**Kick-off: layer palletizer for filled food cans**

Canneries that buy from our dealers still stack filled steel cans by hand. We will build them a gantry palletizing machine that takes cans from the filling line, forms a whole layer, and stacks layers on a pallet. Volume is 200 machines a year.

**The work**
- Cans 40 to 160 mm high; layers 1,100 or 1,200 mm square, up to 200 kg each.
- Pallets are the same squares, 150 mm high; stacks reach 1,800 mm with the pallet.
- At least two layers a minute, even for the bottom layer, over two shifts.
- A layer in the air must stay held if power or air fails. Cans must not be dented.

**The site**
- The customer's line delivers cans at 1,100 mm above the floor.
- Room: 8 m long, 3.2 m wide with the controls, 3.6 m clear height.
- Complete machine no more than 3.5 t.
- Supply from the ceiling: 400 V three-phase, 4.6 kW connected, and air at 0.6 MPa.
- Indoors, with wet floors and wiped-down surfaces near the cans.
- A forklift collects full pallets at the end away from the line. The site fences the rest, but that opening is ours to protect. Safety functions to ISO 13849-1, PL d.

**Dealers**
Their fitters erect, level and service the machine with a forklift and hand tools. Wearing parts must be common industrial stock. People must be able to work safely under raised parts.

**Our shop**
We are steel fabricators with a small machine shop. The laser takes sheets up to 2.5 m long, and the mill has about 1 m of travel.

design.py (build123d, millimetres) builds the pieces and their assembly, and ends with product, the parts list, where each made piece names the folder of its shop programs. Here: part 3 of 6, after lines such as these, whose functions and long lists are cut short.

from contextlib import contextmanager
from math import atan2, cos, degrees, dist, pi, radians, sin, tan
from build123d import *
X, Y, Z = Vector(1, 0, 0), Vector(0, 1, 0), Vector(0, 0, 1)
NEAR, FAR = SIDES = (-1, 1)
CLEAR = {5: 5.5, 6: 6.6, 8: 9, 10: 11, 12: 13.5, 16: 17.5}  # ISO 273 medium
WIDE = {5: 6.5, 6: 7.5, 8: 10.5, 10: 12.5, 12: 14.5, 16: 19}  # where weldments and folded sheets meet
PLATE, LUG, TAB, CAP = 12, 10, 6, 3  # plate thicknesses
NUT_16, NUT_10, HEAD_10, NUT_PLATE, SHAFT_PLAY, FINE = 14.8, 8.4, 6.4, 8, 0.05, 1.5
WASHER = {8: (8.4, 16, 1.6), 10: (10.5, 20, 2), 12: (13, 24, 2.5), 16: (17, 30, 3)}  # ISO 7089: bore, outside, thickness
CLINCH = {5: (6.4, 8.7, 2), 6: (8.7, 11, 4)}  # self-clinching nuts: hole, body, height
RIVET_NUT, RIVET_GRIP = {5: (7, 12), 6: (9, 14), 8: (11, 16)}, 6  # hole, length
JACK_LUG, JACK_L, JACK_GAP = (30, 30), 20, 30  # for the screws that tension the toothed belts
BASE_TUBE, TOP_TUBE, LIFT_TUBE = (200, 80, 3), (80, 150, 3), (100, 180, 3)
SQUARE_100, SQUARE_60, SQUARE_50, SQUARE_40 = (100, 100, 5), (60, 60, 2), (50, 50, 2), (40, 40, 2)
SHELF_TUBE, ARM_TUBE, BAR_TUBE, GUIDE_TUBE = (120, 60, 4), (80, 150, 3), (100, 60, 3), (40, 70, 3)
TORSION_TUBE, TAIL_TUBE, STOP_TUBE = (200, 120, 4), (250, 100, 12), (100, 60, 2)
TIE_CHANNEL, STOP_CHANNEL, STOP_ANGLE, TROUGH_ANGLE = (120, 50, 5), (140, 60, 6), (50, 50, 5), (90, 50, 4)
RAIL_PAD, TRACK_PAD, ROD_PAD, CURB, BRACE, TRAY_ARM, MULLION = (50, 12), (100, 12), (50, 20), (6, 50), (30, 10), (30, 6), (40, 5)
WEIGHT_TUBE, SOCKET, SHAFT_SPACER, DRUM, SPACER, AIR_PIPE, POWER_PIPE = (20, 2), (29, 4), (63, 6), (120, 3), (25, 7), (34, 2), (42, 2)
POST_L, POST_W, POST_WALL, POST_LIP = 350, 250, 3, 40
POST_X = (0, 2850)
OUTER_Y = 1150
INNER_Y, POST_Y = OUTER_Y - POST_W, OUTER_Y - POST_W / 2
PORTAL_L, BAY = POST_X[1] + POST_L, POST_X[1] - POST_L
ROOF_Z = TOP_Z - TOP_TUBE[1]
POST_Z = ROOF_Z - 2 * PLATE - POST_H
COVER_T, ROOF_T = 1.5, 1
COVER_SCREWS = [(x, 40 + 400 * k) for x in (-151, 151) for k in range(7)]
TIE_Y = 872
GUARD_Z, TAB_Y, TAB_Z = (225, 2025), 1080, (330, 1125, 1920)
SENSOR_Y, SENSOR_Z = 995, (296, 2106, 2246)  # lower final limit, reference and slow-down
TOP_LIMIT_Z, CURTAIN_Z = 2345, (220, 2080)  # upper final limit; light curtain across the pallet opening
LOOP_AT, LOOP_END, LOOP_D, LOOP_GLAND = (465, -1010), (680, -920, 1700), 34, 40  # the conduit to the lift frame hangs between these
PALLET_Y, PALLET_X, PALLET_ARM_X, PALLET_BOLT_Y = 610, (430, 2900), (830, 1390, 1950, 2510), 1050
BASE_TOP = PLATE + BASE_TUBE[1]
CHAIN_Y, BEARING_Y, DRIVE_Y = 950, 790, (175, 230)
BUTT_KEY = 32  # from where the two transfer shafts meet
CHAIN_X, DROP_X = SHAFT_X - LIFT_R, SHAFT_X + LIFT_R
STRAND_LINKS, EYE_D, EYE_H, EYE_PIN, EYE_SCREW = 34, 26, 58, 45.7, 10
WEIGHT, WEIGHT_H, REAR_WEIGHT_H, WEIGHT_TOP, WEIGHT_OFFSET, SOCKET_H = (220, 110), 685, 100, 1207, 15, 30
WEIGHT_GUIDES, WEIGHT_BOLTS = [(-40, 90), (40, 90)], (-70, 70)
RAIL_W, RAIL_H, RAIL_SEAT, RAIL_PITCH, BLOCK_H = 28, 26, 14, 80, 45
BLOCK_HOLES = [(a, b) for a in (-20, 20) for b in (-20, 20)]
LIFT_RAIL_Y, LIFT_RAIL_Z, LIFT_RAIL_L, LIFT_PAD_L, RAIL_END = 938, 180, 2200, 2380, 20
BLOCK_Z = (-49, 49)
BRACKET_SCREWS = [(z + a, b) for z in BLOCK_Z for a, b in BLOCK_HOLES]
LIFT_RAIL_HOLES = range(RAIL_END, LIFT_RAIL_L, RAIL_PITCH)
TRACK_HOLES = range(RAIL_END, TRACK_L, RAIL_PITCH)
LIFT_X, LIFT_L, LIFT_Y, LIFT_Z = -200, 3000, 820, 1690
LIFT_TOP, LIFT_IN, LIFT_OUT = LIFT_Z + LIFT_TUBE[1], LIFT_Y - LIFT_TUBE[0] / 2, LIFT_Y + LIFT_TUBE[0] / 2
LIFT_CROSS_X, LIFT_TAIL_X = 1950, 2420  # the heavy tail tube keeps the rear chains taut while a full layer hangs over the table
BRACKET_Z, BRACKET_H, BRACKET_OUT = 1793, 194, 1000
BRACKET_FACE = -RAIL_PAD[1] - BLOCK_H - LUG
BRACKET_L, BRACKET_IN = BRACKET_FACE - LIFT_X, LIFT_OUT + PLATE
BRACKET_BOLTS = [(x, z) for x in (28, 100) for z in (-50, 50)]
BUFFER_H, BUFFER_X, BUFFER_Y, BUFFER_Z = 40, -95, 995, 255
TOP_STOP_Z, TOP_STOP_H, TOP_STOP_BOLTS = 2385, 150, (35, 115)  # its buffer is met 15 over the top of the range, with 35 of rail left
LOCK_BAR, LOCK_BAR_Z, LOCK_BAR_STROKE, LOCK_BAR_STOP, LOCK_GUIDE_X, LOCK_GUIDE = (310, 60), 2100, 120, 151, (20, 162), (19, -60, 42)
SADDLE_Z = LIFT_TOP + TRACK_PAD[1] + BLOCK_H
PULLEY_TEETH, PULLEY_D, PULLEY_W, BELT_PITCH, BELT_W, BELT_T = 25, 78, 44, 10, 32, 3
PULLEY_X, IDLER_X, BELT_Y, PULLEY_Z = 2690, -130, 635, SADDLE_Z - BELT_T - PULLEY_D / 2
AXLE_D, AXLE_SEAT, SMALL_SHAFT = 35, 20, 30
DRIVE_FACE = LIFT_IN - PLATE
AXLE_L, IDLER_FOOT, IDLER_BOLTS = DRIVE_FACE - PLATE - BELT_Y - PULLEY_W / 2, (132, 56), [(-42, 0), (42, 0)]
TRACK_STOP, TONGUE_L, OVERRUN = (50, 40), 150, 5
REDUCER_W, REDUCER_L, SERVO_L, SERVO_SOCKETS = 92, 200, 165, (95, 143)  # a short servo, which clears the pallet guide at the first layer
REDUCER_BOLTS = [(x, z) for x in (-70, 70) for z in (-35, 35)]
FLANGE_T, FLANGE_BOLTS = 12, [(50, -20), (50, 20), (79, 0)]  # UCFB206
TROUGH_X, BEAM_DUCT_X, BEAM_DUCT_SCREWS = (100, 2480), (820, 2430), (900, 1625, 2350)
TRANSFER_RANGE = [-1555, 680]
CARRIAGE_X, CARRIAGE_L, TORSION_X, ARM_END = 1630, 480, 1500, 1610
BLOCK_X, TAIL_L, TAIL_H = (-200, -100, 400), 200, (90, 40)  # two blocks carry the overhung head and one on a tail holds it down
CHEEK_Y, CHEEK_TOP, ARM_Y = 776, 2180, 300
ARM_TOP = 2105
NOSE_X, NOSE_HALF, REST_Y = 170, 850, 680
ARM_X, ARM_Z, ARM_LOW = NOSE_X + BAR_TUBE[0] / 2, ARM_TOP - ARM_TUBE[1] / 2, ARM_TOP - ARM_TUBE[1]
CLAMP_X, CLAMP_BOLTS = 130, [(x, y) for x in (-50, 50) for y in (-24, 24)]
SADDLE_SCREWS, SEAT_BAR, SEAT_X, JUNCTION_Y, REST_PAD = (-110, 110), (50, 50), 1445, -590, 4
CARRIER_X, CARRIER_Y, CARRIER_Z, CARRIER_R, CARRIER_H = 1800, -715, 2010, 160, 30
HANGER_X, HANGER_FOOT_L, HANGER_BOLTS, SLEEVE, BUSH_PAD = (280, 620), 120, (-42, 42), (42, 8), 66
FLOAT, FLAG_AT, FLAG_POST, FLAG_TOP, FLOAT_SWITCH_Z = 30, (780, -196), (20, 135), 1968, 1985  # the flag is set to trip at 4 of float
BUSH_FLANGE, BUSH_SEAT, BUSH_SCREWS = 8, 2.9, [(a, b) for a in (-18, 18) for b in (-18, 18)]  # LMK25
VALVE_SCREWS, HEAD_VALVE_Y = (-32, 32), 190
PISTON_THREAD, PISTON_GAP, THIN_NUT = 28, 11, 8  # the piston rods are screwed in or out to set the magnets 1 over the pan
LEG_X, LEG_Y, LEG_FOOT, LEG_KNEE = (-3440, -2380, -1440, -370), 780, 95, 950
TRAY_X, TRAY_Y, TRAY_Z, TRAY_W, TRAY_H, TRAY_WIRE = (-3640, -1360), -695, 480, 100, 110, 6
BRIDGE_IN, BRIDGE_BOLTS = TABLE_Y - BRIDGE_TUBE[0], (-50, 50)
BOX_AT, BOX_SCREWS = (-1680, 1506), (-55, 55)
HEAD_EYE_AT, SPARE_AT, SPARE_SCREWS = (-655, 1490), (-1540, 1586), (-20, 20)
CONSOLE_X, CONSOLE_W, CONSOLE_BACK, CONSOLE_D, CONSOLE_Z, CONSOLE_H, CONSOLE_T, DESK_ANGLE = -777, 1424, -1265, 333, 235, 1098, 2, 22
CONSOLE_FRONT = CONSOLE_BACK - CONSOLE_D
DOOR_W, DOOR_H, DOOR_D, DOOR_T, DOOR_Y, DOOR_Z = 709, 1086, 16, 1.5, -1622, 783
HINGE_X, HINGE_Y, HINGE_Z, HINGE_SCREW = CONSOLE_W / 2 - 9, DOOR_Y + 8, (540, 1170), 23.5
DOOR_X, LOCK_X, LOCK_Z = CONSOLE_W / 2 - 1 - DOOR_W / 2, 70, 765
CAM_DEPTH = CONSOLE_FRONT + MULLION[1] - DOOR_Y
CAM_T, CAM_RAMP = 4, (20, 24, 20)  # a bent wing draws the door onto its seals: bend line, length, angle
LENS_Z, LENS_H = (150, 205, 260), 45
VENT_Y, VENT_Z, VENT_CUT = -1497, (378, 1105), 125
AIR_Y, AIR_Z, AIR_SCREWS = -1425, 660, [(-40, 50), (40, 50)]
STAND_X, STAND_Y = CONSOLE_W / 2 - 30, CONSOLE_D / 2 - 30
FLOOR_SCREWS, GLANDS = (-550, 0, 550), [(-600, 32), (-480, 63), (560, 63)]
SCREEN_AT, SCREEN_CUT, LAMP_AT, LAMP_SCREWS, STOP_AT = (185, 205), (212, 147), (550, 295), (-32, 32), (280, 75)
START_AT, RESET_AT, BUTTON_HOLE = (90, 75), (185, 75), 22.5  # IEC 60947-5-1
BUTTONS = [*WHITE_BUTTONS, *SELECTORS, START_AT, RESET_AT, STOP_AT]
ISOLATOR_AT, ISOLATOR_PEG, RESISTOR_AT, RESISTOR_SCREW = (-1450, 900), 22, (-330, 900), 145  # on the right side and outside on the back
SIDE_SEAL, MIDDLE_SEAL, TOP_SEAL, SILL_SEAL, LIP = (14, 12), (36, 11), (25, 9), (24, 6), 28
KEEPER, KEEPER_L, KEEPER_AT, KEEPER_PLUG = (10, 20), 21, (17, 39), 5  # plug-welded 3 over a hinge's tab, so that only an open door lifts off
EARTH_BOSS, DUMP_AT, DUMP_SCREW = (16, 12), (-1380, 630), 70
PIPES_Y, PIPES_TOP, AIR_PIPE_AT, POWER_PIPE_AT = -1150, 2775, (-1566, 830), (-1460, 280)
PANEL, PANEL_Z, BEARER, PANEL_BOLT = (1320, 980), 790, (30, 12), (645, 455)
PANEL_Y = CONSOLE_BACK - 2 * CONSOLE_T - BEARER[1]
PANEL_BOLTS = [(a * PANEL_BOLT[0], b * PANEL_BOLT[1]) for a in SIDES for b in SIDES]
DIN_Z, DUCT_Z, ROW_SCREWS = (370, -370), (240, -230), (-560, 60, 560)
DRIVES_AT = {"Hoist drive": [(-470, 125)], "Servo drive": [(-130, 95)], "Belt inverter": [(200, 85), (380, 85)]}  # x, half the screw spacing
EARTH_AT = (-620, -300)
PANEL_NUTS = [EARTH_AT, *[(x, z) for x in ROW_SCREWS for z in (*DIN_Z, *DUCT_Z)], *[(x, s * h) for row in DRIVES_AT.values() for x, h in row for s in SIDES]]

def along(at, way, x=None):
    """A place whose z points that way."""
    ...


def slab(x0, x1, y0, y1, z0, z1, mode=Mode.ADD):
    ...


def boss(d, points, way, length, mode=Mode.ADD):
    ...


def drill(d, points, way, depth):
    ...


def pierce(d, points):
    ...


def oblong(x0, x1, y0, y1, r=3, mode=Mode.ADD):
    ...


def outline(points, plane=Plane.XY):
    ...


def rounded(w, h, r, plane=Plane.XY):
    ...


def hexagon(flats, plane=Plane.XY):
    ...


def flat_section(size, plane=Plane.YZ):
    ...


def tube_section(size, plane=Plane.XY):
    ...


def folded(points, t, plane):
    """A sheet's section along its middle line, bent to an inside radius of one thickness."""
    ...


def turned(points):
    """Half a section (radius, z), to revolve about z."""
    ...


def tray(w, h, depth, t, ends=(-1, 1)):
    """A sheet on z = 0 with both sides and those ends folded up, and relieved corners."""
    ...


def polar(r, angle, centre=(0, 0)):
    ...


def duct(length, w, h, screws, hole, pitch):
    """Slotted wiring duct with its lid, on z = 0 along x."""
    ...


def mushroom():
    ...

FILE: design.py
def make_console_floor():
    t = CONSOLE_T
    with BuildPart() as p:
        extrude(folded([(-1.5 * t, LIP), (-1.5 * t, t / 2), (CONSOLE_D, t / 2)], t, Plane.YZ), CONSOLE_W / 2, both=True)
        for s in SIDES:
            slab(s * (CONSOLE_W / 2 - SIDE_SEAL[0]), s * CONSOLE_W / 2, -2 * t, 0, 0, LIP, Mode.SUBTRACT)  # room for the door's heel
        drill(WIDE[6], [(x, CONSOLE_D / 2 + s * STAND_Y) for x in FLOOR_SCREWS for s in SIDES], Z, t)
        for x, d in GLANDS:
            drill(d + 0.5, [(x, CONSOLE_D / 2)], Z, t)
    return p.part


def make_console_shell():
    t, slope = CONSOLE_T, tan(radians(DESK_ANGLE))
    a, back, lip, top = (CONSOLE_W - t) / 2, CONSOLE_D - t / 2, CONSOLE_W / 2 - 42, CONSOLE_H + (CONSOLE_D - 3 * t) * slope
    with BuildPart() as p:
        extrude(folded([(-lip, t / 2), (-a, t / 2), (-a, back), (a, back), (a, t / 2), (lip, t / 2)], t, Plane.XY.offset(t)), top - t, dir=Z)
        extrude(outline([(0, CONSOLE_H - t), (3 * t, CONSOLE_H - t), (3 * t, CONSOLE_H + 3 * t * slope), (CONSOLE_D - 3 * t, top), (0, top)], Plane.YZ),
                CONSOLE_W, both=True, mode=Mode.SUBTRACT)
        for z in VENT_Z:
            extrude(rounded(VENT_CUT, VENT_CUT, 3, Plane((-CONSOLE_W / 2, VENT_Y - CONSOLE_FRONT, z - CONSOLE_Z), Y, X)), t, mode=Mode.SUBTRACT)
        drill(CLINCH[5][0], [(-CONSOLE_W / 2, AIR_Y + y - CONSOLE_FRONT, AIR_Z + z - CONSOLE_Z) for y, z in AIR_SCREWS], X, t)
        drill(CLINCH[5][0], [(RESISTOR_AT[0] - CONSOLE_X, CONSOLE_D, RESISTOR_AT[1] + s * RESISTOR_SCREW - CONSOLE_Z) for s in SIDES], -Y, t)
        drill(CLINCH[5][0], [(DUMP_AT[0] - CONSOLE_X, CONSOLE_D, DUMP_AT[1] + s * DUMP_SCREW - CONSOLE_Z) for s in SIDES], -Y, t)
        drill(BUTTON_HOLE, [(CONSOLE_W / 2, ISOLATOR_AT[0] - CONSOLE_FRONT, ISOLATOR_AT[1] - CONSOLE_Z)], -X, t)
        drill(4.5, [(CONSOLE_W / 2, ISOLATOR_AT[0] - CONSOLE_FRONT, ISOLATOR_AT[1] + ISOLATOR_PEG - CONSOLE_Z)], -X, t)
        drill(WIDE[5], [(s * (HINGE_X - HINGE_SCREW), 0, z - CONSOLE_Z) for s in SIDES for z in HINGE_Z], Y, t)
        drill(KEEPER_PLUG, [(s * (HINGE_X - KEEPER_AT[0]), 0, HINGE_Z[1] + KEEPER_AT[1] - CONSOLE_Z) for s in SIDES], Y, t)
    return p.part


def make_console_desk():
    t, lean = CONSOLE_T, radians(DESK_ANGLE)
    corner = (t / 2 * (tan(lean) - 1 / cos(lean)), t / 2)
    with BuildPart() as p:
        extrude(folded([polar(LIP, -90 - DESK_ANGLE, corner), corner, (CONSOLE_D / cos(lean), t / 2)], t, Plane.YZ), CONSOLE_W / 2, both=True)
        extrude(rounded(*SCREEN_CUT, 2, Plane((*SCREEN_AT, 0))), t, mode=Mode.SUBTRACT)
        drill(BUTTON_HOLE, [*BUTTONS, LAMP_AT], Z, t)
        drill(CLINCH[5][0], [(LAMP_AT[0] + k, LAMP_AT[1]) for k in LAMP_SCREWS], Z, t)
        drill(WIDE[5], [(0, *polar(16, -90 - DESK_ANGLE))], (0, *polar(1, 180 - DESK_ANGLE)), t)
    return p.part


def make_console_mullion():
    (w, t), h = MULLION, CONSOLE_H - 2 * CONSOLE_T
    with BuildPart() as p:
        extrude(folded([(t / 2, h), (t / 2, t / 2), (50, t / 2)], t, Plane.YZ), w / 2, both=True)
        drill(WIDE[6], [(0, CONSOLE_D / 2 - STAND_Y)], Z, t)
        drill(5, [(0, 0, h - 14)], Y, t)
    return p.part


def make_left_door():
    with BuildPart() as p:
        tray(DOOR_W, DOOR_H, DOOR_D, DOOR_T)
    return p.part


def make_right_door():
    with BuildPart() as p:
        tray(DOOR_W, DOOR_H, DOOR_D, DOOR_T)
        drill(BUTTON_HOLE, [(LOCK_X - DOOR_X, DOOR_Z - LOCK_Z)], Z, DOOR_T)
    return p.part


def make_door_tongue():
    # On the left door, behind the edge of the right one
    with BuildPart() as p:
        extrude(rounded(20, 400, 3), DOOR_T)
    return p.part


def make_hinge_leaf():
    with BuildPart() as p:
        with BuildSketch():
            Circle(5)
            Polygon((0, -5), (30, -5), (30, CONSOLE_FRONT - HINGE_Y), (17, CONSOLE_FRONT - HINGE_Y), (17, 4), (0, 4), align=None)
        extrude(amount=8, both=True)
        Cylinder(2.5, 52)
        drill(5, [(HINGE_SCREW, CONSOLE_FRONT - HINGE_Y, 0)], -Y, 12)
    return p.part


def make_hinge_knuckle():
    face = DOOR_Y + DOOR_T - HINGE_Y
    with BuildPart() as p:
        Cylinder(5, 18)
        slab(-3, KEEPER_AT[0] + KEEPER[0] / 2, face, 0, -9, 9)
        Cylinder(2.55, 18, mode=Mode.SUBTRACT)
    return p.part


def make_door_lock():
    with BuildPart() as p:
        extrude(rounded(36, 134, 6, Plane((0, 18, 0))), 8)
        extrude(rounded(22, 60, 4, Plane((0, 48, 6))), 2, mode=Mode.SUBTRACT)
        boss(22, [(0, 0, 0)], -Z, 16)
        drill(14, [(0, 0, 8)], -Z, 24)
    return p.part


def make_lock_spindle():
    with BuildPart() as p:
        boss(14, [(0, 0, 10)], -Z, 10 + CAM_DEPTH)
        slab(-4, 4, -4, 4, -CAM_DEPTH - 3.5, -CAM_DEPTH)
        slab(-1, 1, -5, 5, 2, 10, Mode.SUBTRACT)
        drill(5, [(0, 0, -CAM_DEPTH - 3.5)], Z, 14)
    return p.part


def make_lock_cam():
    knee = (CAM_RAMP[0], CAM_T / 2)
    with BuildPart() as p:
        extrude(folded([(-10, CAM_T / 2), knee, polar(CAM_RAMP[1], -CAM_RAMP[2], knee)], CAM_T, Plane.YZ.offset(10)), LOCK_X + 2, dir=-X)
        slab(-4.1, 4.1, -4.1, 4.1, 0, CAM_T, Mode.SUBTRACT)
    return p.part


def make_door_key():
    with BuildPart() as p:
        with BuildSketch():
            Circle(16)
            oblong(-14, 14, -45, -14, 8)
            oblong(-5, 5, -90, -40, 2)
            pierce(27, [(0, 0)])
        extrude(amount=2)
    return p.part


def make_panel_bearer():
    with BuildPart() as p:
        extrude(flat_section(BEARER), PANEL[1] / 2, both=True)
        drill(8, [(s * PANEL_BOLT[1], 0, BEARER[1] / 2) for s in SIDES], -Z, BEARER[1])
    return p.part


def make_back_plate():
    with BuildPart() as p:
        with BuildSketch():
            RectangleRounded(*PANEL, 6)
            pierce(WIDE[8], PANEL_BOLTS)
            pierce(CLINCH[5][0], PANEL_NUTS)
        extrude(amount=CONSOLE_T)
    return p.part


def make_din_rail():
    half = [(13.5, 0), (13.5, 6.5), (17.5, 6.5), (17.5, 7.5), (12.5, 7.5), (12.5, 1)]
    with BuildPart() as p:
        extrude(outline([*half, *[(-y, z) for y, z in half[::-1]]], Plane.YZ), 590, both=True)
        drill(CLEAR[5], [(x, 0) for x in ROW_SCREWS], Z, 1)
    return p.part


def make_panel_duct():
    return duct(1200, 60, 60, [(x + 600, 0) for x in ROW_SCREWS], CLEAR[5], 50)


def rail_device(w, h, depth, poles):
    """A unit that clips on a TH35 rail, with a row of terminals above and below."""
    with BuildPart() as p:
        slab(-w / 2, w / 2, -h / 2, h / 2, -5, 0.7 * depth)
        slab(-w / 2, w / 2, -h / 4, h / 4, 0, depth)
        slab(-w / 2, w / 2, -17.5, 17.5, -5, 0, Mode.SUBTRACT)
        with Locations((0, 0, 0.7 * depth)), GridLocations(w / poles, 0.75 * h, poles, 2):
            Box(5, 5, 10, mode=Mode.SUBTRACT)
    return p.part


def make_main_isolator():
    with BuildPart() as p:
        extrude(rounded(64, 80, 4), -70)
        boss(22, [(0, 0, 0)], Z, 14)
        boss(4, [(0, ISOLATOR_PEG, 0)], Z, CONSOLE_T)
    return p.part


def make_isolator_handle():
    with BuildPart() as p:
        boss(64, [(0, 0, 0)], Z, 18)
        extrude(rounded(14, 60, 5, Plane.XY.offset(18)), 16)
        drill(22, [(0, 0, 0)], Z, 14)
    return p.part


def make_distribution_block():
    return rail_device(72, 90, 75, 3)


def make_circuit_breaker():
    return rail_device(54, 85, 70, 3)


def make_contactor():
    return rail_device(45, 80, 95, 3)


def make_power_supply():
    return rail_device(55, 125, 115, 4)


def make_safety_relay():
    return rail_device(45, 100, 115, 6)


def make_plc():
    return rail_device(175, 100, 80, 20)


def make_terminal_strip():
    return rail_device(200, 60, 45, 20)


def panel_drive(name, w, depth):
    """A drive on its two lugs, with heat sink and keypad."""
    h = DRIVES_AT[name][0][1]
    with BuildPart() as p:
        extrude(rounded(w, 2 * h + 16, 3), 4)
        slab(-w / 2, w / 2, 12 - h, h - 12, 4, depth)
        slab(-w / 3, w / 3, 0, h - 25, depth, depth + 5)
        with Locations((0, 0, 22)), GridLocations(10, 0, int(w / 10) - 1, 1):
            Box(6, 2 * h, 28, mode=Mode.SUBTRACT)
        drill(CLEAR[5], [(0, -h), (0, h)], Z, 4)
    return p.part


def make_hoist_drive():
    return panel_drive("Hoist drive", 130, 175)


def make_braking_resistor():
    h = RESISTOR_SCREW - 12
    with BuildPart() as p:
        extrude(rounded(100, 2 * RESISTOR_SCREW + 16, 3), 4)
        slab(-50, 50, -h, h, 4, 80)
        slab(-49, 49, 1 - h, h - 1, 4, 79, Mode.SUBTRACT)
        with Locations((0, 0, 80)), GridLocations(0, 12, 1, 20):
            Box(80, 5, 4, mode=Mode.SUBTRACT)
        drill(CLEAR[5] + 0.5, [(0, s * RESISTOR_SCREW) for s in SIDES], Z, 4)
    return p.part


def make_servo_drive():
    return panel_drive("Servo drive", 70, 170)


def make_belt_inverter():
    return panel_drive("Belt inverter", 90, 140)


def make_earth_boss():
    with BuildPart() as p:
        boss(EARTH_BOSS[0], [(0, 0, 0)], -Z, EARTH_BOSS[1])
        drill(5, [(0, 0, 0)], -Z, EARTH_BOSS[1])
    return p.part


def seal(size, length):
    with BuildPart() as p:
        slab(-length / 2, length / 2, -size[0] / 2, size[0] / 2, 0, size[1])
    return p.part


def make_side_seal():
    return seal(SIDE_SEAL, CONSOLE_H - LIP - CONSOLE_T)


def make_middle_seal():
    return seal(MIDDLE_SEAL, CONSOLE_H - 2 * LIP)


def make_top_seal():
    return seal(TOP_SEAL, CONSOLE_W)


def make_sill_seal():
    return seal(SILL_SEAL, CONSOLE_W - 2 * SIDE_SEAL[0])


def make_door_keeper():
    with BuildPart() as p:
        extrude(flat_section(KEEPER, Plane.XY), KEEPER_L)
    return p.part


def make_earth_lug():
    with BuildPart() as p:
        Cylinder(6, 1, align=(Align.CENTER, Align.CENTER, Align.MIN))
        slab(-3, 3, -12, 0, 0, 1)
        slab(-3.5, 3.5, -24, -12, 0, 7)
        drill(CLEAR[5], [(0, 0)], Z, 1)
    return p.part


def operator(head):
    """A 22 mm panel device: its head above z = 0, its threaded neck and contacts below."""
    with BuildPart() as p:
        revolve(turned([(0, -45), (9, -45), (9, -14), (11, -14), (11, 0), *head]), Axis.Z)
    return p.part


def make_push_button():
    return operator([(15, 0), (15, 9), (12, 10), (12, 13), (0, 14)])


def make_start_button():
    return make_push_button()


def make_reset_button():
    return make_push_button()


def make_selector_switch():
    body = operator([(16, 0), (16, 12), (0, 12)])
    with BuildPart() as p:
        add(body)
        extrude(rounded(32, 10, 4, Plane.XY.offset(12)), 14)
    return p.part


def make_emergency_stop_button():
    return operator(mushroom())


def make_legend_holder():
    with BuildPart() as p:
        with BuildSketch():
            oblong(-15, 15, -15, 42)
            pierce(BUTTON_HOLE, [(0, 0)])
        extrude(amount=2)
    return p.part


def lock_nut(d, flats):
    with BuildPart() as p:
        extrude(hexagon(flats), 6)
        drill(d, [(0, 0, 0)], Z, 6)
    return p.part


def make_panel_nut():
    return lock_nut(22, 27)


def make_touch_screen():
    with BuildPart() as p:
        extrude(rounded(SCREEN_CUT[0] + 20, SCREEN_CUT[1] + 20, 6), 8)
        extrude(rounded(*SCREEN_CUT, 2), -40)
        slab(-97, 97, -62, 62, 7, 8, Mode.SUBTRACT)
        slab(-101.5, 101.5, -66.5, 66.5, 5, 7, Mode.SUBTRACT)
    return p.part


def make_touch_screen_glass():
    with BuildPart() as p:
        slab(-100, 100, -65, 65, 5, 7)
    return p.part


def make_tower_lamp():
    foot = Plane.XY.rotated((DESK_ANGLE, 0, 0))
    with BuildPart() as p:
        extrude(rounded(84, 70, 14, foot), 4)
        extrude(rounded(36, 40, 8, foot), 30)
        boss(48, [(-16, -14, 42)], X, 32)  # folding knuckle
        boss(22, [(0, -14, 50)], Z, 270)
        boss(54, [(0, -14, LENS_Z[0] - 50)], Z, 50)
        boss(54, [(0, -14, z + LENS_H) for z in LENS_Z], Z, 10)
        drill(CLEAR[5], [(k, 0) for k in LAMP_SCREWS], foot.z_dir, 4)
    return p.part


def make_green_lens():
    with BuildPart() as p:
        extrude(tube_section((54, 4)), LENS_H)
    return p.part


def make_amber_lens():
    return make_green_lens()


def make_red_lens():
    return make_green_lens()


def vent(depth):
    with BuildPart() as p:
        extrude(rounded(160, 164, 8), 10)
        extrude(rounded(VENT_CUT, VENT_CUT, 3), -depth)
        drill(VENT_CUT - 8, [(0, 0, 4)], -Z, depth + 4)
        with Locations((0, 0, 7)), GridLocations(0, 10, 1, 14):
            Box(138, 4, 6, mode=Mode.SUBTRACT)
    return p.part


def make_filter_fan():
    frame = vent(55)
    with BuildPart() as p:
        add(frame)
        boss(45, [(0, 0, -25)], -Z, 30)
        slab(-VENT_CUT / 2, VENT_CUT / 2, -4, 4, -55, -51)
        with Locations((0, 0, -38)), PolarLocations(37, 7):
            Box(36, 22, 2, rotation=(35, 0, 0))
    return p.part


def make_outlet_filter():
    return vent(18)


def make_air_unit():
    # x runs toward the console's side, 50 away
    with BuildPart() as p:
        for y in (0, -68):
            extrude(rounded(58, 62, 8, Plane((0, y, -30))), 60)
            boss(50, [(0, y, -30)], -Z, 95)
            with Locations((0, y, -125)):
                Sphere(24)
            with Locations((0, y, -88)), PolarLocations(25, 4, 45):  # the bowl guard's windows
                Box(5, 10, 60, mode=Mode.SUBTRACT)
        boss(26, [(0, 50, 0)], -Y, 170)
        boss(14, [(0, 0, -145)], -Z, 20)  # drain
        boss(40, [(-29, 0, 0)], -X, 16)  # gauge
        drill(34, [(-45, 0, 0)], X, 2)
        slab(-20, 50, -25, 25, 30, 34)
        slab(46, 50, -52, 52, 30, 62)
        drill(CLEAR[5], [(46, y, z) for y, z in AIR_SCREWS], X, 4)
    return p.part


def make_regulator_knob():
    with BuildPart() as p:
        revolve(turned([(0, 0), (25, 0), (25, 12), (20, 14), (19, 58), (0, 58)]), Axis.Z)
    return p.part


def make_air_shut_off_valve():
    with BuildPart() as p:
        revolve(turned([(0, 0), (12, 0), (12, 8), (19, 8), (19, 42), (11, 42), (11, 60), (0, 60)]), Axis.Z)
    return p.part


def make_air_y_piece():
    with BuildPart() as p:
        boss(22, [(0, 0, 0)], Z, 30)
        extrude(rounded(24, 46, 11), -34)
        drill(12, [(0, 0, 30)], -Z, 44)
        drill(12, [(0, s * 11, -34) for s in SIDES], Z, 30)
        slab(-4, 4, -11, 11, -14, -4, Mode.SUBTRACT)
    return p.part


def gland(d, bore):
    with BuildPart() as p:
        extrude(hexagon(d + 8), -12)
        boss(d + 4, [(0, 0, -12)], -Z, 18)
        boss(d, [(0, 0, 0)], Z, 12)
        drill(bore, [(0, 0, 12)], -Z, 42)
    return p.part


def make_supply_gland():
    return gland(32, 22)


def make_conduit_gland():
    return gland(63, 50)


def make_loop_gland():
    return gland(LOOP_GLAND, LOOP_D)


def make_loop_gland_nut():
    return lock_nut(LOOP_GLAND, 50)


def make_supply_gland_nut():
    return lock_nut(32, 41)


def make_conduit_gland_nut():
    return lock_nut(63, 75)


def make_air_drop_pipe():
    with BuildPart() as p:
        extrude(tube_section(AIR_PIPE), PIPES_TOP - AIR_PIPE_AT[1])
    return p.part


def make_power_drop_pipe():
    with BuildPart() as p:
        extrude(tube_section(POWER_PIPE), PIPES_TOP - POWER_PIPE_AT[1])
    return p.part


def make_air_drop_fitting():
    r = AIR_PIPE[0] / 2
    with BuildPart() as p:
        revolve(turned([(r, 25), (24, 25), (24, -45), (15, -50), (15, -62), (19, -62), (19, -100), (10, -104), (10, -125), (5, -125), (5, 0), (r, 0)]), Axis.Z)
        slab(-30, -17, -6, 6, -88, -76)
        slab(-34, -30, -9, 9, -170, -72)  # lever
    return p.part


# Screws and nuts

def hex_bolt(d, length):
    flats, head = {6: (10, 4), 8: (13, 5.3), 10: (16, HEAD_10), 12: (18, 7.5), 16: (24, 10)}[d]
    with BuildPart() as p:
        extrude(hexagon(flats), head)
        boss(d, [(0, 0, 0)], -Z, length)
    return p.part


def cap_screw(d, length):
    head, key = {5: (8.5, 4), 6: (10, 5), 8: (13, 6), 10: (16, 8)}[d]
    with BuildPart() as p:
        boss(head, [(0, 0, 0)], Z, d)
        boss(d, [(0, 0, 0)], -Z, length)
        extrude(hexagon(key, Plane.XY.offset(d)), -0.55 * d, mode=Mode.SUBTRACT)
    return p.part


def button_screw(d, length):
    r, h, key = {5: (4.75, 2.75, 3), 6: (5.25, 3.3, 4)}[d]
    with BuildPart() as p:
        revolve(turned([(0, -length), (d / 2, -length), (d / 2, 0), (r, 0), (r, 0.15 * h), (0.8 * r, 0.6 * h), (0.48 * r, h), (0, h)]), Axis.Z)
        extrude(hexagon(key, Plane.XY.offset(h)), -0.6 * h, mode=Mode.SUBTRACT)
    return p.part


def set_screw(d, length):
    with BuildPart() as p:
        boss(d, [(0, 0, 0)], -Z, length)
        extrude(hexagon(d / 2), -3, mode=Mode.SUBTRACT)
    return p.part


def stud(d, length):
    with BuildPart() as p:
        boss(d, [(0, 0, 0)], -Z, length)
    return p.part


def washer(d):
    bore, outside, t = WASHER[d]
    with BuildPart() as p:
        extrude(tube_section((outside, (outside - bore) / 2)), t)
    return p.part


def clinch_nut(d):
    hole, body, h = CLINCH[d]
    with BuildPart() as p:
        boss(body, [(0, 0, 0)], Z, h)
        boss(hole, [(0, 0, 0)], -Z, 0.9)
        drill(d, [(0, 0, h)], -Z, h + 1)
    return p.part


def rivet_nut(d):
    # Its thin head and the bulge that setting raises behind the wall are left undrawn
    with BuildPart() as p:
        boss(RIVET_NUT[d][0], [(0, 0, 0)], -Z, RIVET_NUT[d][1])
        drill(d + 0.8, [(0, 0, 0)], -Z, RIVET_GRIP)
        drill(d, [(0, 0, 0)], -Z, RIVET_NUT[d][1])
    return p.part


def make_rivet_nut_m5():
    return rivet_nut(5)


def make_rivet_nut_m6():
    return rivet_nut(6)


def make_rivet_nut_m8():
    return rivet_nut(8)

def nylon_nut(d):
    nut, (collar, h) = hex_nut(d), {10: (14, 11.4), 16: (21, 19.6)}[d]
    with BuildPart() as p:
        add(nut)
        extrude(tube_section((collar, (collar - d) / 2)), h)
    return p.part


def hex_nut(d):
    flats, h = {10: (16, NUT_10), 16: (24, NUT_16)}[d]
    with BuildPart() as p:
        extrude(hexagon(flats), h)
        drill(d, [(0, 0, 0)], Z, h)
    return p.part


def make_button_screw_m5x10():
    return button_screw(5, 10)


def make_button_screw_m5x16():
    return button_screw(5, 16)


def make_button_screw_m6x10():
    return button_screw(6, 10)


def make_button_screw_m6x12():
    return button_screw(6, 12)


def make_button_screw_m6x16():
    return button_screw(6, 16)


def make_button_screw_m6x20():
    return button_screw(6, 20)


def make_cap_screw_m10x25():
    return cap_screw(10, 25)


def make_cap_screw_m5x12():
    return cap_screw(5, 12)


def make_cap_screw_m6x12():
    return cap_screw(6, 12)


def make_cap_screw_m8x20():
    return cap_screw(8, 20)


def make_cap_screw_m8x25():
    return cap_screw(8, 25)


def make_clinch_nut_m5():
    return clinch_nut(5)


def make_clinch_nut_m6():
    return clinch_nut(6)


def make_hex_bolt_m10x16():
    return hex_bolt(10, 16)


def make_hex_bolt_m10x20():
    return hex_bolt(10, 20)


def make_hex_bolt_m10x25():
    return hex_bolt(10, 25)


def make_hex_bolt_m10x40():
    return hex_bolt(10, 40)


def make_hex_bolt_m10x45():
    return hex_bolt(10, 45)


def make_hex_bolt_m10x55():
    return hex_bolt(10, 55)


def make_hex_bolt_m10x65():
    return hex_bolt(10, 65)


def make_hex_bolt_m12x30():
    return hex_bolt(12, 30)


def make_hex_bolt_m12x40():
    return hex_bolt(12, 40)


def make_hex_bolt_m16x40():
    return hex_bolt(16, 40)


def make_hex_bolt_m16x45():
    return hex_bolt(16, 45)


def make_hex_bolt_m16x90():
    return hex_bolt(16, 90)


def make_hex_bolt_m6x16():
    return hex_bolt(6, 16)


def make_hex_bolt_m8x12():
    return hex_bolt(8, 12)


def make_hex_bolt_m8x20():
    return hex_bolt(8, 20)


def make_hex_bolt_m8x25():
    return hex_bolt(8, 25)


def make_lock_nut_m10():
    return nylon_nut(10)


def make_lock_nut_m16():
    return nylon_nut(16)


def make_nut_m10():
    return hex_nut(10)


def make_nut_m16():
    return hex_nut(16)


def make_piston_nut():
    with BuildPart() as p:
        extrude(hexagon(24), THIN_NUT)
        drill(16, [(0, 0, 0)], Z, THIN_NUT)
    return p.part


def make_set_screw_m6x6():
    return set_screw(6, 6)


def make_set_screw_m8x10():
    return set_screw(8, 10)


def make_set_screw_m8x16():
    return set_screw(8, 16)


def make_stud_m10x180():
    return stud(10, 180)


def make_stud_m10x245():
    return stud(10, 245)


def make_stud_m10x320():
    return stud(10, 320)


def make_stud_m16x270():
    return stud(16, 270)


def make_stud_m16x75():
    return stud(16, 75)


def make_washer_m10():
    return washer(10)


def make_washer_m12():
    return washer(12)


def make_washer_m16():
    return washer(16)


def make_washer_m8():
    return washer(8)


# Where each copy lies, what it moves with, and the order in which the machine is built.
# A weldment is welded whole and painted before anything is screwed to it; a few earth lugs and feet are listed sooner
# Every screw and rod end without a lock nut is set with medium thread lock; that and the shims under brackets and hanger feet are left undrawn

PLACES, BODIES, JOINS, ORDER = {}, {"frame": []}, [], []
STEPS, BODY = [ORDER], ["frame"]


def copies(piece, places, body=None):
    row, names = PLACES.setdefault(piece, []), []
    for place in places if isinstance(places, list) else [places]:
        row.append(place)
        names.append(f"{piece}-{len(row)}")
    BODIES.setdefault(body or BODY[-1], []).extend(names)
    return names


def put(names, way=None, travel=100, via=(), **how):
    if via:
        how["path"] = [list(move) for move in (way.normalized() * travel, *via)]
    elif way is not None:
        how.update({"from": list(way), "travel": travel})
    STEPS[-1].append({"put": names, **how})
    return names


def fit(piece, places, way=None, travel=100, body=None, **how):
    return put(copies(piece, places, body), way, travel, **how)


def join(these, those, how):
    JOINS.extend([a, b, how] for a in these for b in those)
    return these


def weld(piece, places, way, travel, to):
    """MAG fillet welds in steel, TIG in stainless and thin sheet."""
    return join(fit(piece, places, way, travel), to, "weld")


def screw(piece, place, points, z=0, way=Z, travel=40, via=(), **how):
    """Screws or nuts at points of a place, their heads toward that way."""
    return fit(piece, [place * along((*q, z)[:3], way) for q in points], (place * Pos(way)).position - place.position, travel, via=via, **how)


def bolt(d, length, place, points, z=0, way=Z, travel=40, via=()):
    """Hexagon bolts on washers."""
    screw(f"Washer M{d}", place, points, z, way, travel, via)
    screw(f"Hex bolt M{d}x{length}", place * Pos(way * WASHER[d][2]), points, z, way, travel, via)


def rail_screws(rail, holes, blocks, places, via=()):
    """The blocks, at those places along the rail, are slid aside for the screws under them."""
    under = [x for x in holes if any(abs(x - place) < 65 for place in places)]
    screw("Cap screw M8x25", rail, [(x, 0) for x in holes if x not in under], RAIL_SEAT, via=via)
    screw("Cap screw M8x25", rail, [(x, 0) for x in under], RAIL_SEAT, via=via, aside=dict.fromkeys(blocks, list((rail * Pos(X=260)).position - rail.position)))


def clinch(sheet, place, points, z=0, way=-Z, via=(), d=5):
    join(screw(f"Clinch nut M{d}", place, points, z, way, 20, via), sheet, "press")


def rivet_nuts(d, tube, points, z=0, way=Z):
    # They are upset behind the wall, not crimped
    join(screw(f"Rivet nut M{d}", HERE, points, z, way), tube, "crimp")


def jack_lug(piece, at, to):
    """A lug welded on the face z = 0."""
    weld(piece, at * Pos(JACK_GAP, 0, JACK_LUG[1] / 2), (at * Pos(Z)).position - at.position, 60, to)
    return at


def jack_screw(name, at):
    """A bolt in that lug whose head pushes at x = 0, with its lock nut."""
    with aside(f"{name} jack", at.position - (at * Pos(X)).position, 60):
        fit("Hex bolt M10x55", at * along((HEAD_10, 0, JACK_LUG[1] / 2), -X))
        screw("Nut M10", at, [(JACK_GAP - NUT_10, 0)], JACK_LUG[1] / 2, X, 50)


@contextmanager
def aside(name, way=None, travel=100, body=None, **how):
    """What is built on the bench first, and then put in as one."""
    STEPS.append([])
    BODY.append(body or BODY[-1])
    yield
    BODY.pop()
    steps = STEPS.pop()
    STEPS[-1].append({"group": name, "steps": steps})
    put(["@" + name], way, travel, **how)


def lying(s, x, y, z):
    """A flat plate on side s, turned over on the near side."""
    return along((x, s * y, z), s * Z, X)


def standing(s, x, y, z):
    return along((x, s * y, z), Z, s * X)


def upright(x, y, z):
    return along((x, y, z), -Y, X)


def crosswise(x, y, z):
    return along((x, y, z), Z, Y)


def keyed(x, y, z, way=Y):
    """On a shaft along y, keyway up."""
    return along((x, y, z), way, Z)


SIDE, END = {NEAR: "near", FAR: "far"}, dict(zip(POST_X, ("front", "rear")))
CORNERS = [(s, px) for s in SIDES for px in POST_X]
SWITCHES = {CORNERS[0]: SENSOR_Z, CORNERS[3]: [TOP_LIMIT_Z]}
LOCK_BARS = {}  # each clamp screw with its bar
HERE = Pos()
DESK = Pos(CONSOLE_X, CONSOLE_FRONT, CONSOLE_Z + CONSOLE_H) * Rot(X=DESK_ANGLE)
BACK_PLATE = upright(CONSOLE_X, PANEL_Y, PANEL_Z)
ISOLATOR = along((CONSOLE_X + CONSOLE_W / 2 - CONSOLE_T, *ISOLATOR_AT), X, Y)
RESISTOR = along((RESISTOR_AT[0], CONSOLE_BACK, RESISTOR_AT[1]), Y, -X)
DUMP = along((DUMP_AT[0], CONSOLE_BACK, DUMP_AT[1]), Y, -X)
REGULATOR = along((BOX_AT[0], BRIDGE_IN, BOX_AT[1]), Y, -X)
HEAD_EYE = upright(HEAD_EYE_AT[0], -BRIDGE_IN, HEAD_EYE_AT[1])
EARTHS = {"back plate": BACK_PLATE * Pos(*EARTH_AT), "cabinet": standing(NEAR, CONSOLE_X - 230, 1450, CONSOLE_Z + CONSOLE_T + EARTH_BOSS[1]),
          "portal": upright(60, -OUTER_Y - EARTH_BOSS[1], 120), "lift": upright(LOOP_END[0] + 40, -LIFT_OUT - EARTH_BOSS[1], LIFT_TOP - 30),
          "table": along((LEG_X[2], TRAY_Y + 40, TRAY_Z - TRAY_ARM[1]), -Z, Y),
          **{door: along((CONSOLE_X + k * 620, DOOR_Y + DOOR_T + EARTH_BOSS[1], 360), Y, -X) for k, door in zip(SIDES, ("left door", "right door"))}}


def earth(name, on=None):
    """A lug of its own for the earth wire; on painted steel it sits on a welded boss that stays bare."""
    at = EARTHS[name]
    if on:
        weld("Earth boss", at, (at * Pos(Z)).position - at.position, 40, on)
    fit("Earth lug", at, (at * Pos(Z)).position - at.position, 40)
    screw("Button screw M5x10", at, [(0, 0)], 1)


def chain_anchor(at):
    fit("Nut M16", at, Z, 50)
    fit("Chain anchor", at * Pos(Z=NUT_16), Z, 40)
    screw("Set screw M6x6", at, [(-14, 0)], NUT_16 + EYE_SCREW, -X)


def build_posts():
    for s in SIDES:
        with aside(f"{SIDE[s]} side frame", None if s == NEAR else Y, 400):
            beam = fit("Base beam", Pos(POST_L, s * PALLET_BOLT_Y, PLATE + BASE_TUBE[1] / 2))
            for px in POST_X:
                x = px + POST_L / 2
                foot = weld("Foot plate", lying(s, x, POST_Y, PLATE / 2), -Z, 50, beam)
                weld("Guide socket", [standing(s, px + DROP_X + a, CHAIN_Y + b, PLATE) for a, b in WEIGHT_GUIDES], Z, 100, foot)
                boot = weld("Post boot", standing(s, x, POST_Y, PLATE), Z, 150, foot + beam)
                with aside(f"{SIDE[s]} {END[px]} post", s * Y, 400):
                    post = join(fit("Rear post" if px else "Switch post" if s == NEAR else "Post", standing(s, x, POST_Y, POST_Z)), boot, "weld")
                    weld("Lift rail pad", along((px - RAIL_PAD[1] / 2, s * LIFT_RAIL_Y, LIFT_RAIL_Z), -X, Z), -X, 50, post)
                    front, back = px + POST_WALL, px + POST_L - POST_WALL
                    clinch(post, HERE, [(x + a, s * (OUTER_Y - POST_WALL), POST_Z + z) for a, z in COVER_SCREWS], way=-s * Y, d=6)
                    for wall, way in [(front, X)] * (px > 0 or s == NEAR) + [(back, -X)] * (px == 0):
                        clinch(post, HERE, [(wall, s * TAB_Y, z) for z in TAB_Z], way=way, d=6)
                    for z in SWITCHES.get((s, px), ()):
                        clinch(post, HERE, [(front, s * SENSOR_Y, z + k) for k in VALVE_SCREWS], way=X)
                    if px:
                        clinch(post, HERE, [(back, s * LIFT_RAIL_Y, z) for z in CURTAIN_Z], way=-X)
                weld("Post head", lying(s, x, POST_Y, ROOF_Z - 1.5 * PLATE), Z, 50, post)
                at = (px - SHELF_TUBE[0] / 2, s * BUFFER_Y)
                stand = weld(f"{END[px].capitalize()} buffer stand", along((*at, BASE_TOP if px else PLATE), Y, Z), -X, 200, post + (beam if px else foot))
                weld("Buffer seat", Pos(*at, BUFFER_Z - PLATE), -X, 200, stand)
                weld("Lock bar guide", [along((px + a, s * INNER_Y, LOCK_BAR_Z), -s * X, -s * Y) for a in LOCK_GUIDE_X], -s * Y, 60, post)
                if (s, px) == CORNERS[0]:
                    earth("portal", boot)
            rivet_nuts(8, beam, [(x, s * PALLET_BOLT_Y) for x in PALLET_ARM_X], BASE_TOP)
        if s == NEAR:
            fit("Base tie", crosswise(POST_L / 2, 0, PLATE), Y, 100)
        screw("Hex bolt M10x16", HERE, [(POST_L / 2, s * TIE_Y)], PLATE + TIE_CHANNEL[2])
    for s, px in CORNERS:
        rail = along((px - RAIL_PAD[1], s * LIFT_RAIL_Y, LIFT_RAIL_Z), -X, Z)
        places = [BRACKET_Z + z - LIFT_RAIL_Z for z in BLOCK_Z]
        blocks = put(copies("Lift rail", rail) + copies("Lift block", [rail * Pos(X=x) for x in places], "lift"), -X, 150)[1:]
        rail_screws(rail, LIFT_RAIL_HOLES, blocks, places, [-200 * X, s * 400 * Y])
        screw("Buffer", HERE, [(px + BUFFER_X, s * BUFFER_Y, BUFFER_Z)] + [(DROP_X, s * CHAIN_Y, PLATE)] * (px == 0))
        weight, name = standing(s, px + DROP_X, CHAIN_Y, WEIGHT_TOP), f"{SIDE[s]} {END[px]} weight"
        with aside(name, X, 40, name, via=[s * 400 * Y]):
            piece, h = ("Rear counterweight", REAR_WEIGHT_H) if px else ("Counterweight", WEIGHT_H)
            fit(piece, weight * Pos(Y=WEIGHT_OFFSET))
            for z, way in ((-h - LUG, -Z), (0, Z)):
                fit("Weight slider", weight * Pos(Z=z), way, 40)
                bolt(8, 20, weight, [(x, 0) for x in WEIGHT_BOLTS], z or LUG, way)
            screw("Stud M16x75", weight, [(0, 0)], 52)
            screw("Nut M16", weight, [(0, 0)], travel=60)
            chain_anchor(weight * Pos(Z=NUT_16))
        fit("Weight guide tube", [Pos(px + DROP_X + a, s * (CHAIN_Y + b), PLATE) for a, b in WEIGHT_GUIDES], Z, ROOF_Z)
        sockets = [(px + DROP_X + a, s * (CHAIN_Y + b + WEIGHT_TUBE[0] / 2 + 6)) for a, b in WEIGHT_GUIDES]
        screw("Set screw M6x6", HERE, sockets, PLATE + SOCKET_H - 12, s * Y, via=[200 * Z, s * 300 * Y])
        for z in SWITCHES.get((s, px), ()):
            fit("Proximity switch" if z in SENSOR_Z[1:] else "Final limit switch", at := along((px, s * SENSOR_Y, z), -X, s * Z), s * Y, 300)
            screw("Button screw M5x10", at, [(k, 0) for k in VALVE_SCREWS], 4)
        bar, name = upright(px, s * (INNER_Y - PLATE / 2), LOCK_BAR_Z), f"{SIDE[s]} {END[px]} lock bar"
        slide = fit("Lock bar", bar, X, 400, name)
        screw("Cap screw M6x12", bar, [(LOCK_BAR_STOP, -LOCK_BAR[1] / 2)], way=-Y, via=[-s * 200 * Y, 800 * Z], body=name)
        LOCK_BARS[s, px] = screw("Hex bolt M6x16", bar, [(LOCK_GUIDE_X[1], LOCK_BAR[1] / 2 + 16)], s, Y) + slide
    for s, half in zip(SIDES, ("sender", "receiver")):
        fit(f"Light curtain {half}", along((PORTAL_L, s * LIFT_RAIL_Y, CURTAIN_Z[0]), X, Z), X)
        screw("Button screw M5x10", HERE, [(PORTAL_L + 4, s * LIFT_RAIL_Y, z) for z in CURTAIN_Z], way=X)


def flange_bearing(x, y, z, way, tail, body, travel):
    at = along((x, y, z), way, tail)
    put(copies("Flange bearing", at) + copies("Flange bearing ring", along((x, y, z), way, -Z), body), way, travel)
    return at


def build_lift():
    mid = LIFT_Z + LIFT_TUBE[1] / 2
    with aside("lift frame", Z, 1400, "lift"):
        beams = {NEAR: fit("Lift beam", Pos(LIFT_X, -LIFT_Y, mid))}
        cross = [weld(name, crosswise(x, -LIFT_IN, LIFT_Z + SQUARE_100[1] / 2), Y, 50, beams[NEAR])[0] for name, x in (("Lift cross tube", LIFT_CROSS_X), ("Lift tail tube", LIFT_TAIL_X))]
        beams[FAR] = weld("Lift beam", Pos(LIFT_X, LIFT_Y, mid), Y, 50, cross)
        plates = {}
        for s, beam in beams.items():
            for x, way in ((LIFT_X, -X), (LIFT_X + LIFT_L, X)):
                weld("Lift beam cap", along((x, s * LIFT_Y, mid), way, Y), way, 30, beam)
            weld("Bracket pad", [upright(px + LIFT_X, s * (LIFT_OUT + PLATE / 2), BRACKET_Z) for px in POST_X], s * Y, 30, beam)
            plates[s] = [weld(name, upright(x, s * (LIFT_IN - PLATE / 2), PULLEY_Z), Z, 250, beam) for name, x in (("Idler plate", IDLER_X), ("Drive plate", PULLEY_X))]
            weld("Track pad", Pos(LIFT_X, s * LIFT_Y, LIFT_TOP + TRACK_PAD[1] / 2), Z, 100, beam)
        reach = TONGUE_L / 2 + OVERRUN + BUFFER_H + TRACK_STOP[1] / 2
        stops = [along((CARRIAGE_X + CLAMP_X + end + k * reach, DRIVE_FACE - TRACK_STOP[0] / 2, SADDLE_Z + PLATE / 2), -k * X, Z) for end, k in zip(TRANSFER_RANGE, SIDES)]
        for stop, plate in zip(stops, plates[FAR]):
            weld("Track stop", stop, Z, 250, plate)
        weld("Carrier trough", along((TROUGH_X[1], -LIFT_IN, CARRIER_Z - CARRIER_R), -Z, -X), Z, 200, beams[NEAR])
        weld("Loop bracket", Pos(*LOOP_END), -Y, 100, beams[NEAR])
        jacks = {s: jack_lug("Idler jack lug", along((IDLER_X + IDLER_FOOT[0] / 2, s * DRIVE_FACE, PULLEY_Z), -s * Y, X), plates[s][0]) for s in SIDES}
        earth("lift", beams[NEAR])
        rivet_nuts(5, beams[NEAR], [(x, -LIFT_OUT) for x in BEAM_DUCT_SCREWS], mid + 12, -Y)
        fit("Loop gland", Pos(*LOOP_END), -Z)
        fit("Loop gland nut", Pos(*LOOP_END) * Pos(Z=TAB), Z, 40)
        for stop in stops:
            screw("Buffer", stop, [(0, 0)], TRACK_STOP[1] / 2)
        for s in SIDES:
            jack_screw(f"{SIDE[s]} idler", jacks[s])
            with aside(f"{SIDE[s]} idler axle", -s * Y):
                foot = fit("Idler foot", upright(IDLER_X, s * (DRIVE_FACE - PLATE / 2), PULLEY_Z))
                weld("Idler axle", keyed(IDLER_X, s * (DRIVE_FACE - PLATE), PULLEY_Z, -s * Y), -s * Y, 40, foot)
            bolt(10, 25, HERE, [(IDLER_X + x, s * (DRIVE_FACE - PLATE)) for x, _ in IDLER_BOLTS], PULLEY_Z, -s * Y)
            at = keyed(IDLER_X, s * BELT_Y, PULLEY_Z, -s * Y)
            put(copies("Idler bearing", at) + copies("Idler pulley", at, f"{SIDE[s]} idler"), -s * Y)
            fit("End washer", at * Pos(Z=PULLEY_W / 2), -s * Y)
            screw("Hex bolt M8x20", at, [(0, 0)], PULLEY_W / 2 + TAB)
        with aside("transfer drive", Z, 600):
            fit("Shaft coupling", middle := keyed(PULLEY_X, 0, PULLEY_Z), body="transfer shaft")
            for s in SIDES:
                with aside(f"{SIDE[s]} transfer shaft", s * Y, body="transfer shaft"):
                    fit(f"{SIDE[s].capitalize()} transfer shaft", middle)
                    fit("Key 8x7x40", middle * Pos(SMALL_SHAFT / 2, 0, s * BUTT_KEY), Z, 30)
                fit("Set screw M8x10", middle * along((-25, 0, s * BUTT_KEY), -X), -Z, 40, "transfer shaft")
                fit("Key 8x7x40", keyed(PULLEY_X, s * BELT_Y, PULLEY_Z + SMALL_SHAFT / 2), Z, 30, "transfer shaft")
                fit("Transfer pulley", at := keyed(PULLEY_X, s * BELT_Y, PULLEY_Z, -s * Y), s * Y, 200, "transfer shaft")
                fit("Set screw M8x10", at * along((-25, 0, PULLEY_W / 2 + 8), -X), -Z, 40, "transfer shaft")
            fit("Key 8x7x70", keyed(PULLEY_X, REDUCER_W / 2 - DRIVE_FACE, PULLEY_Z + SMALL_SHAFT / 2), Z, 50, "transfer shaft")
            reducer = keyed(PULLEY_X, -DRIVE_FACE, PULLEY_Z)
            put(copies("Transfer reducer", reducer) + copies("Transfer servo motor", reducer * along((-REDUCER_L, 0, REDUCER_W / 2), -X, -Y))
                + copies("Transfer output shaft", reducer, "transfer shaft"), -Y, 120)
            bearing = flange_bearing(PULLEY_X, DRIVE_FACE, PULLEY_Z, -Y, -Z, "transfer shaft", 60)
            STEPS[-1][-1]["from"] = list(Y)
            fit("Set screw M8x10", Pos(PULLEY_X, DRIVE_FACE - 32, PULLEY_Z + 25), Z, 60, "transfer shaft")
        screw("Cap screw M8x20", reducer, [(z, x) for x, z in REDUCER_BOLTS], FLANGE_T, travel=25)
        screw("Cap screw M8x20", bearing, FLANGE_BOLTS, FLANGE_T, travel=25)
        for s in SIDES:
            put(copies("Transfer belt", Pos((PULLEY_X + IDLER_X) / 2, s * BELT_Y, PULLEY_Z)), in_place="threaded")
            rail, places = Pos(LIFT_X, s * LIFT_Y, LIFT_TOP + TRACK_PAD[1]), [CARRIAGE_X + x - LIFT_X for x in BLOCK_X]
            blocks = put(copies("Transfer rail", rail) + copies("Transfer block", [rail * Pos(X=x) for x in places], "carriage"), Z)[1:]
            rail_screws(rail, TRACK_HOLES, blocks, places)
        fit("Beam duct", at := upright(BEAM_DUCT_X[0], -LIFT_OUT, mid + 12), -Y)
        screw("Button screw M5x16", at, [(x - BEAM_DUCT_X[0], 0) for x in BEAM_DUCT_SCREWS], 2)
        for s, px in CORNERS:
            with aside(f"{SIDE[s]} {END[px]} bracket", s * Y):
                back = fit("Bracket back", upright(px + LIFT_X, s * (BRACKET_IN + PLATE / 2), BRACKET_Z))
                face = weld("Bracket face", along((px + BRACKET_FACE + LUG / 2, s * LIFT_RAIL_Y, BRACKET_Z), s * X, s * Y), X, 30, back)
                weld("Bracket shelf", [lying(s, px + LIFT_X, BRACKET_IN + PLATE, BRACKET_Z + k * (BRACKET_H - LUG) / 2) for k in SIDES], -X, 160, back + face)
            bolt(10, 25, HERE, [(px + LIFT_X + x, s * (BRACKET_IN + PLATE), BRACKET_Z + z) for x, z in BRACKET_BOLTS], way=s * Y)
    BODY.append("lift")
    for s, px in CORNERS:
        screw("Cap screw M8x20", along((px + BRACKET_FACE, s * LIFT_RAIL_Y, BRACKET_Z), -X, Z), BRACKET_SCREWS)
        top = Pos(px + CHAIN_X, s * CHAIN_Y, BRACKET_Z + BRACKET_H / 2)
        with aside(f"{SIDE[s]} {END[px]} anchor", Z, 260):
            fit("Stud M16x270", top * Pos(Z=37))
            chain_anchor(top)
        for k in range(2):
            fit("Nut M16", top * along((0, 0, -BRACKET_H - k * NUT_16), -Z), -Z, 50)
    BODY.pop()
    for s, px in CORNERS:
        seat = Pos(px - RAIL_PAD[1] - SHELF_TUBE[0] / 2, s * LIFT_RAIL_Y, TOP_STOP_Z)
        with aside(f"{SIDE[s]} {END[px]} top stop", Z, 350):
            weld("Buffer seat", seat, -Z, 30, fit("Top stop", seat * Pos(Z=PLATE)))
            screw("Buffer", seat, [(BUFFER_X + SHELF_TUBE[0] / 2, 0)], way=-Z)
        bolt(10, 16, seat, [(SHELF_TUBE[0] / 2 - SHELF_TUBE[2], 0, PLATE + z) for z in TOP_STOP_BOLTS], way=-X, travel=160)


HANGERS = [(x, s * ARM_Y) for s in SIDES for x in HANGER_X]
TORSION_TOP = ARM_Z + TORSION_TUBE[1] / 2
FLOAT_SWITCH = along((FLAG_AT[0], ARM_TUBE[0] / 2 - ARM_Y, FLOAT_SWITCH_Z), Y, -X)


def build_carriage():
    nose_z, flank = ARM_TOP - BAR_TUBE[1] / 2, ARM_TUBE[0] / 2
    with aside("carriage", Z, 1000, "carriage"):
        tube = fit("Carriage tube", crosswise(TORSION_X, flank - ARM_Y, ARM_Z))
        arms = weld("Carriage arm", [Pos(ARM_X, s * ARM_Y, ARM_Z) for s in SIDES], Z, 160, tube)
        nose = weld("Nose beam", crosswise(NOSE_X, 0, nose_z), -X, 50, arms)
        seat = Pos(SEAT_X, CARRIER_Y, TORSION_TOP + SEAT_BAR[1] / 2)
        for s, arm, start in zip(SIDES, arms, (-CHEEK_Y, ARM_Y + flank)):
            stub = weld("Carriage stub", crosswise(TORSION_X, start, ARM_Z), s * Y, 50, [arm])
            cheek = weld("Carriage cheek", upright(CARRIAGE_X, s * (CHEEK_Y + PLATE / 2), SADDLE_Z + PLATE), s * Y, 120, stub)
            weld("Saddle", lying(s, CARRIAGE_X, LIFT_Y, SADDLE_Z + PLATE / 2), -Z, 150, cheek)
            weld("Bar cap", along((NOSE_X, s * NOSE_HALF, nose_z), s * Y, X), s * Y, 50, nose)
            weld("Arm cap", along((ARM_X, s * ARM_Y, ARM_Z - BAR_TUBE[1] / 2), -X, Y), -Z, 150, [arm])
            weld("Arm end cap", along((ARM_END, s * ARM_Y, ARM_Z), X, Y), X, 50, [arm])
            for z, way in ((ARM_TOP, Z), (ARM_LOW, -Z)):
                weld("Bushing pad", [along((x, s * ARM_Y, z), way, X) for x in HANGER_X], way, 50, [arm])
            if s == NEAR:
                weld("Carrier seat", seat, Z, 100, stub)
        fit("Hanger bushing", upper := [along((*q, ARM_TOP + LUG + BUSH_FLANGE), -Z, X) for q in HANGERS], Z)
        fit("Hanger bushing", lower := [along((*q, ARM_LOW - LUG), -Z, X) for q in HANGERS], -Z)
        for a, b in zip(upper, lower):
            screw("Cap screw M5x12", a, BUSH_SCREWS, BUSH_FLANGE - BUSH_SEAT, -Z)
            screw("Button screw M5x16", b, BUSH_SCREWS, BUSH_FLANGE, travel=80)
        fit("Rest pad", [Pos(NOSE_X, s * REST_Y, ARM_TOP - BAR_TUBE[1]) for s in SIDES], -Z)
        fit("Rest knob", [Pos(NOSE_X, s * REST_Y, ARM_TOP) for s in SIDES], Z, 40)
        put(copies("Cable carrier", Pos(CARRIER_X, CARRIER_Y, CARRIER_Z)), X, 700)
        screw("Button screw M6x12", seat, [(-20, 0), (5, 0)], SEAT_BAR[1] / 2 + 3)
        fit("Junction box", at := crosswise(SEAT_X, JUNCTION_Y, TORSION_TOP), Z)
        screw("Button screw M5x10", at, [(k, 0) for k in BOX_SCREWS], 4)
        rivet_nuts(5, arms[:1], [(FLAG_AT[0] + k, flank - ARM_Y) for k in VALVE_SCREWS], FLOAT_SWITCH_Z, Y)
        fit("Proximity switch", FLOAT_SWITCH, Y)
        screw("Button screw M5x16", FLOAT_SWITCH, [(k, 0) for k in VALVE_SCREWS], 4)
    BODY.append("carriage")
    for s in SIDES:
        screw("Cap screw M8x20", Pos(CARRIAGE_X, s * LIFT_Y), [(x + a, b) for x in BLOCK_X for a, b in BLOCK_HOLES], SADDLE_Z + PLATE)
        fit("Belt clamp", at := Pos(CARRIAGE_X + CLAMP_X, s * BELT_Y, SADDLE_Z), -Z, 40)
        screw("Cap screw M8x25", at, CLAMP_BOLTS, PLATE)
        fit("Saddle cover", at := along((CARRIAGE_X, s * (LIFT_OUT + COVER_T), SADDLE_Z + PLATE / 2 + 57), -s * Y, s * X), s * Y, 400)
        screw("Button screw M6x10", at, [(x, -57) for x in SADDLE_SCREWS], way=-Z)
    BODY.pop()


def hang_rods(piece, length, points, z):
    screw(piece, HERE, points, z, travel=length + 40)
    fit("Rod collar", [Pos(x, y, z + length) for x, y in points], Z, 40)
    screw("Lock nut M16", HERE, points, z + length + TAB)
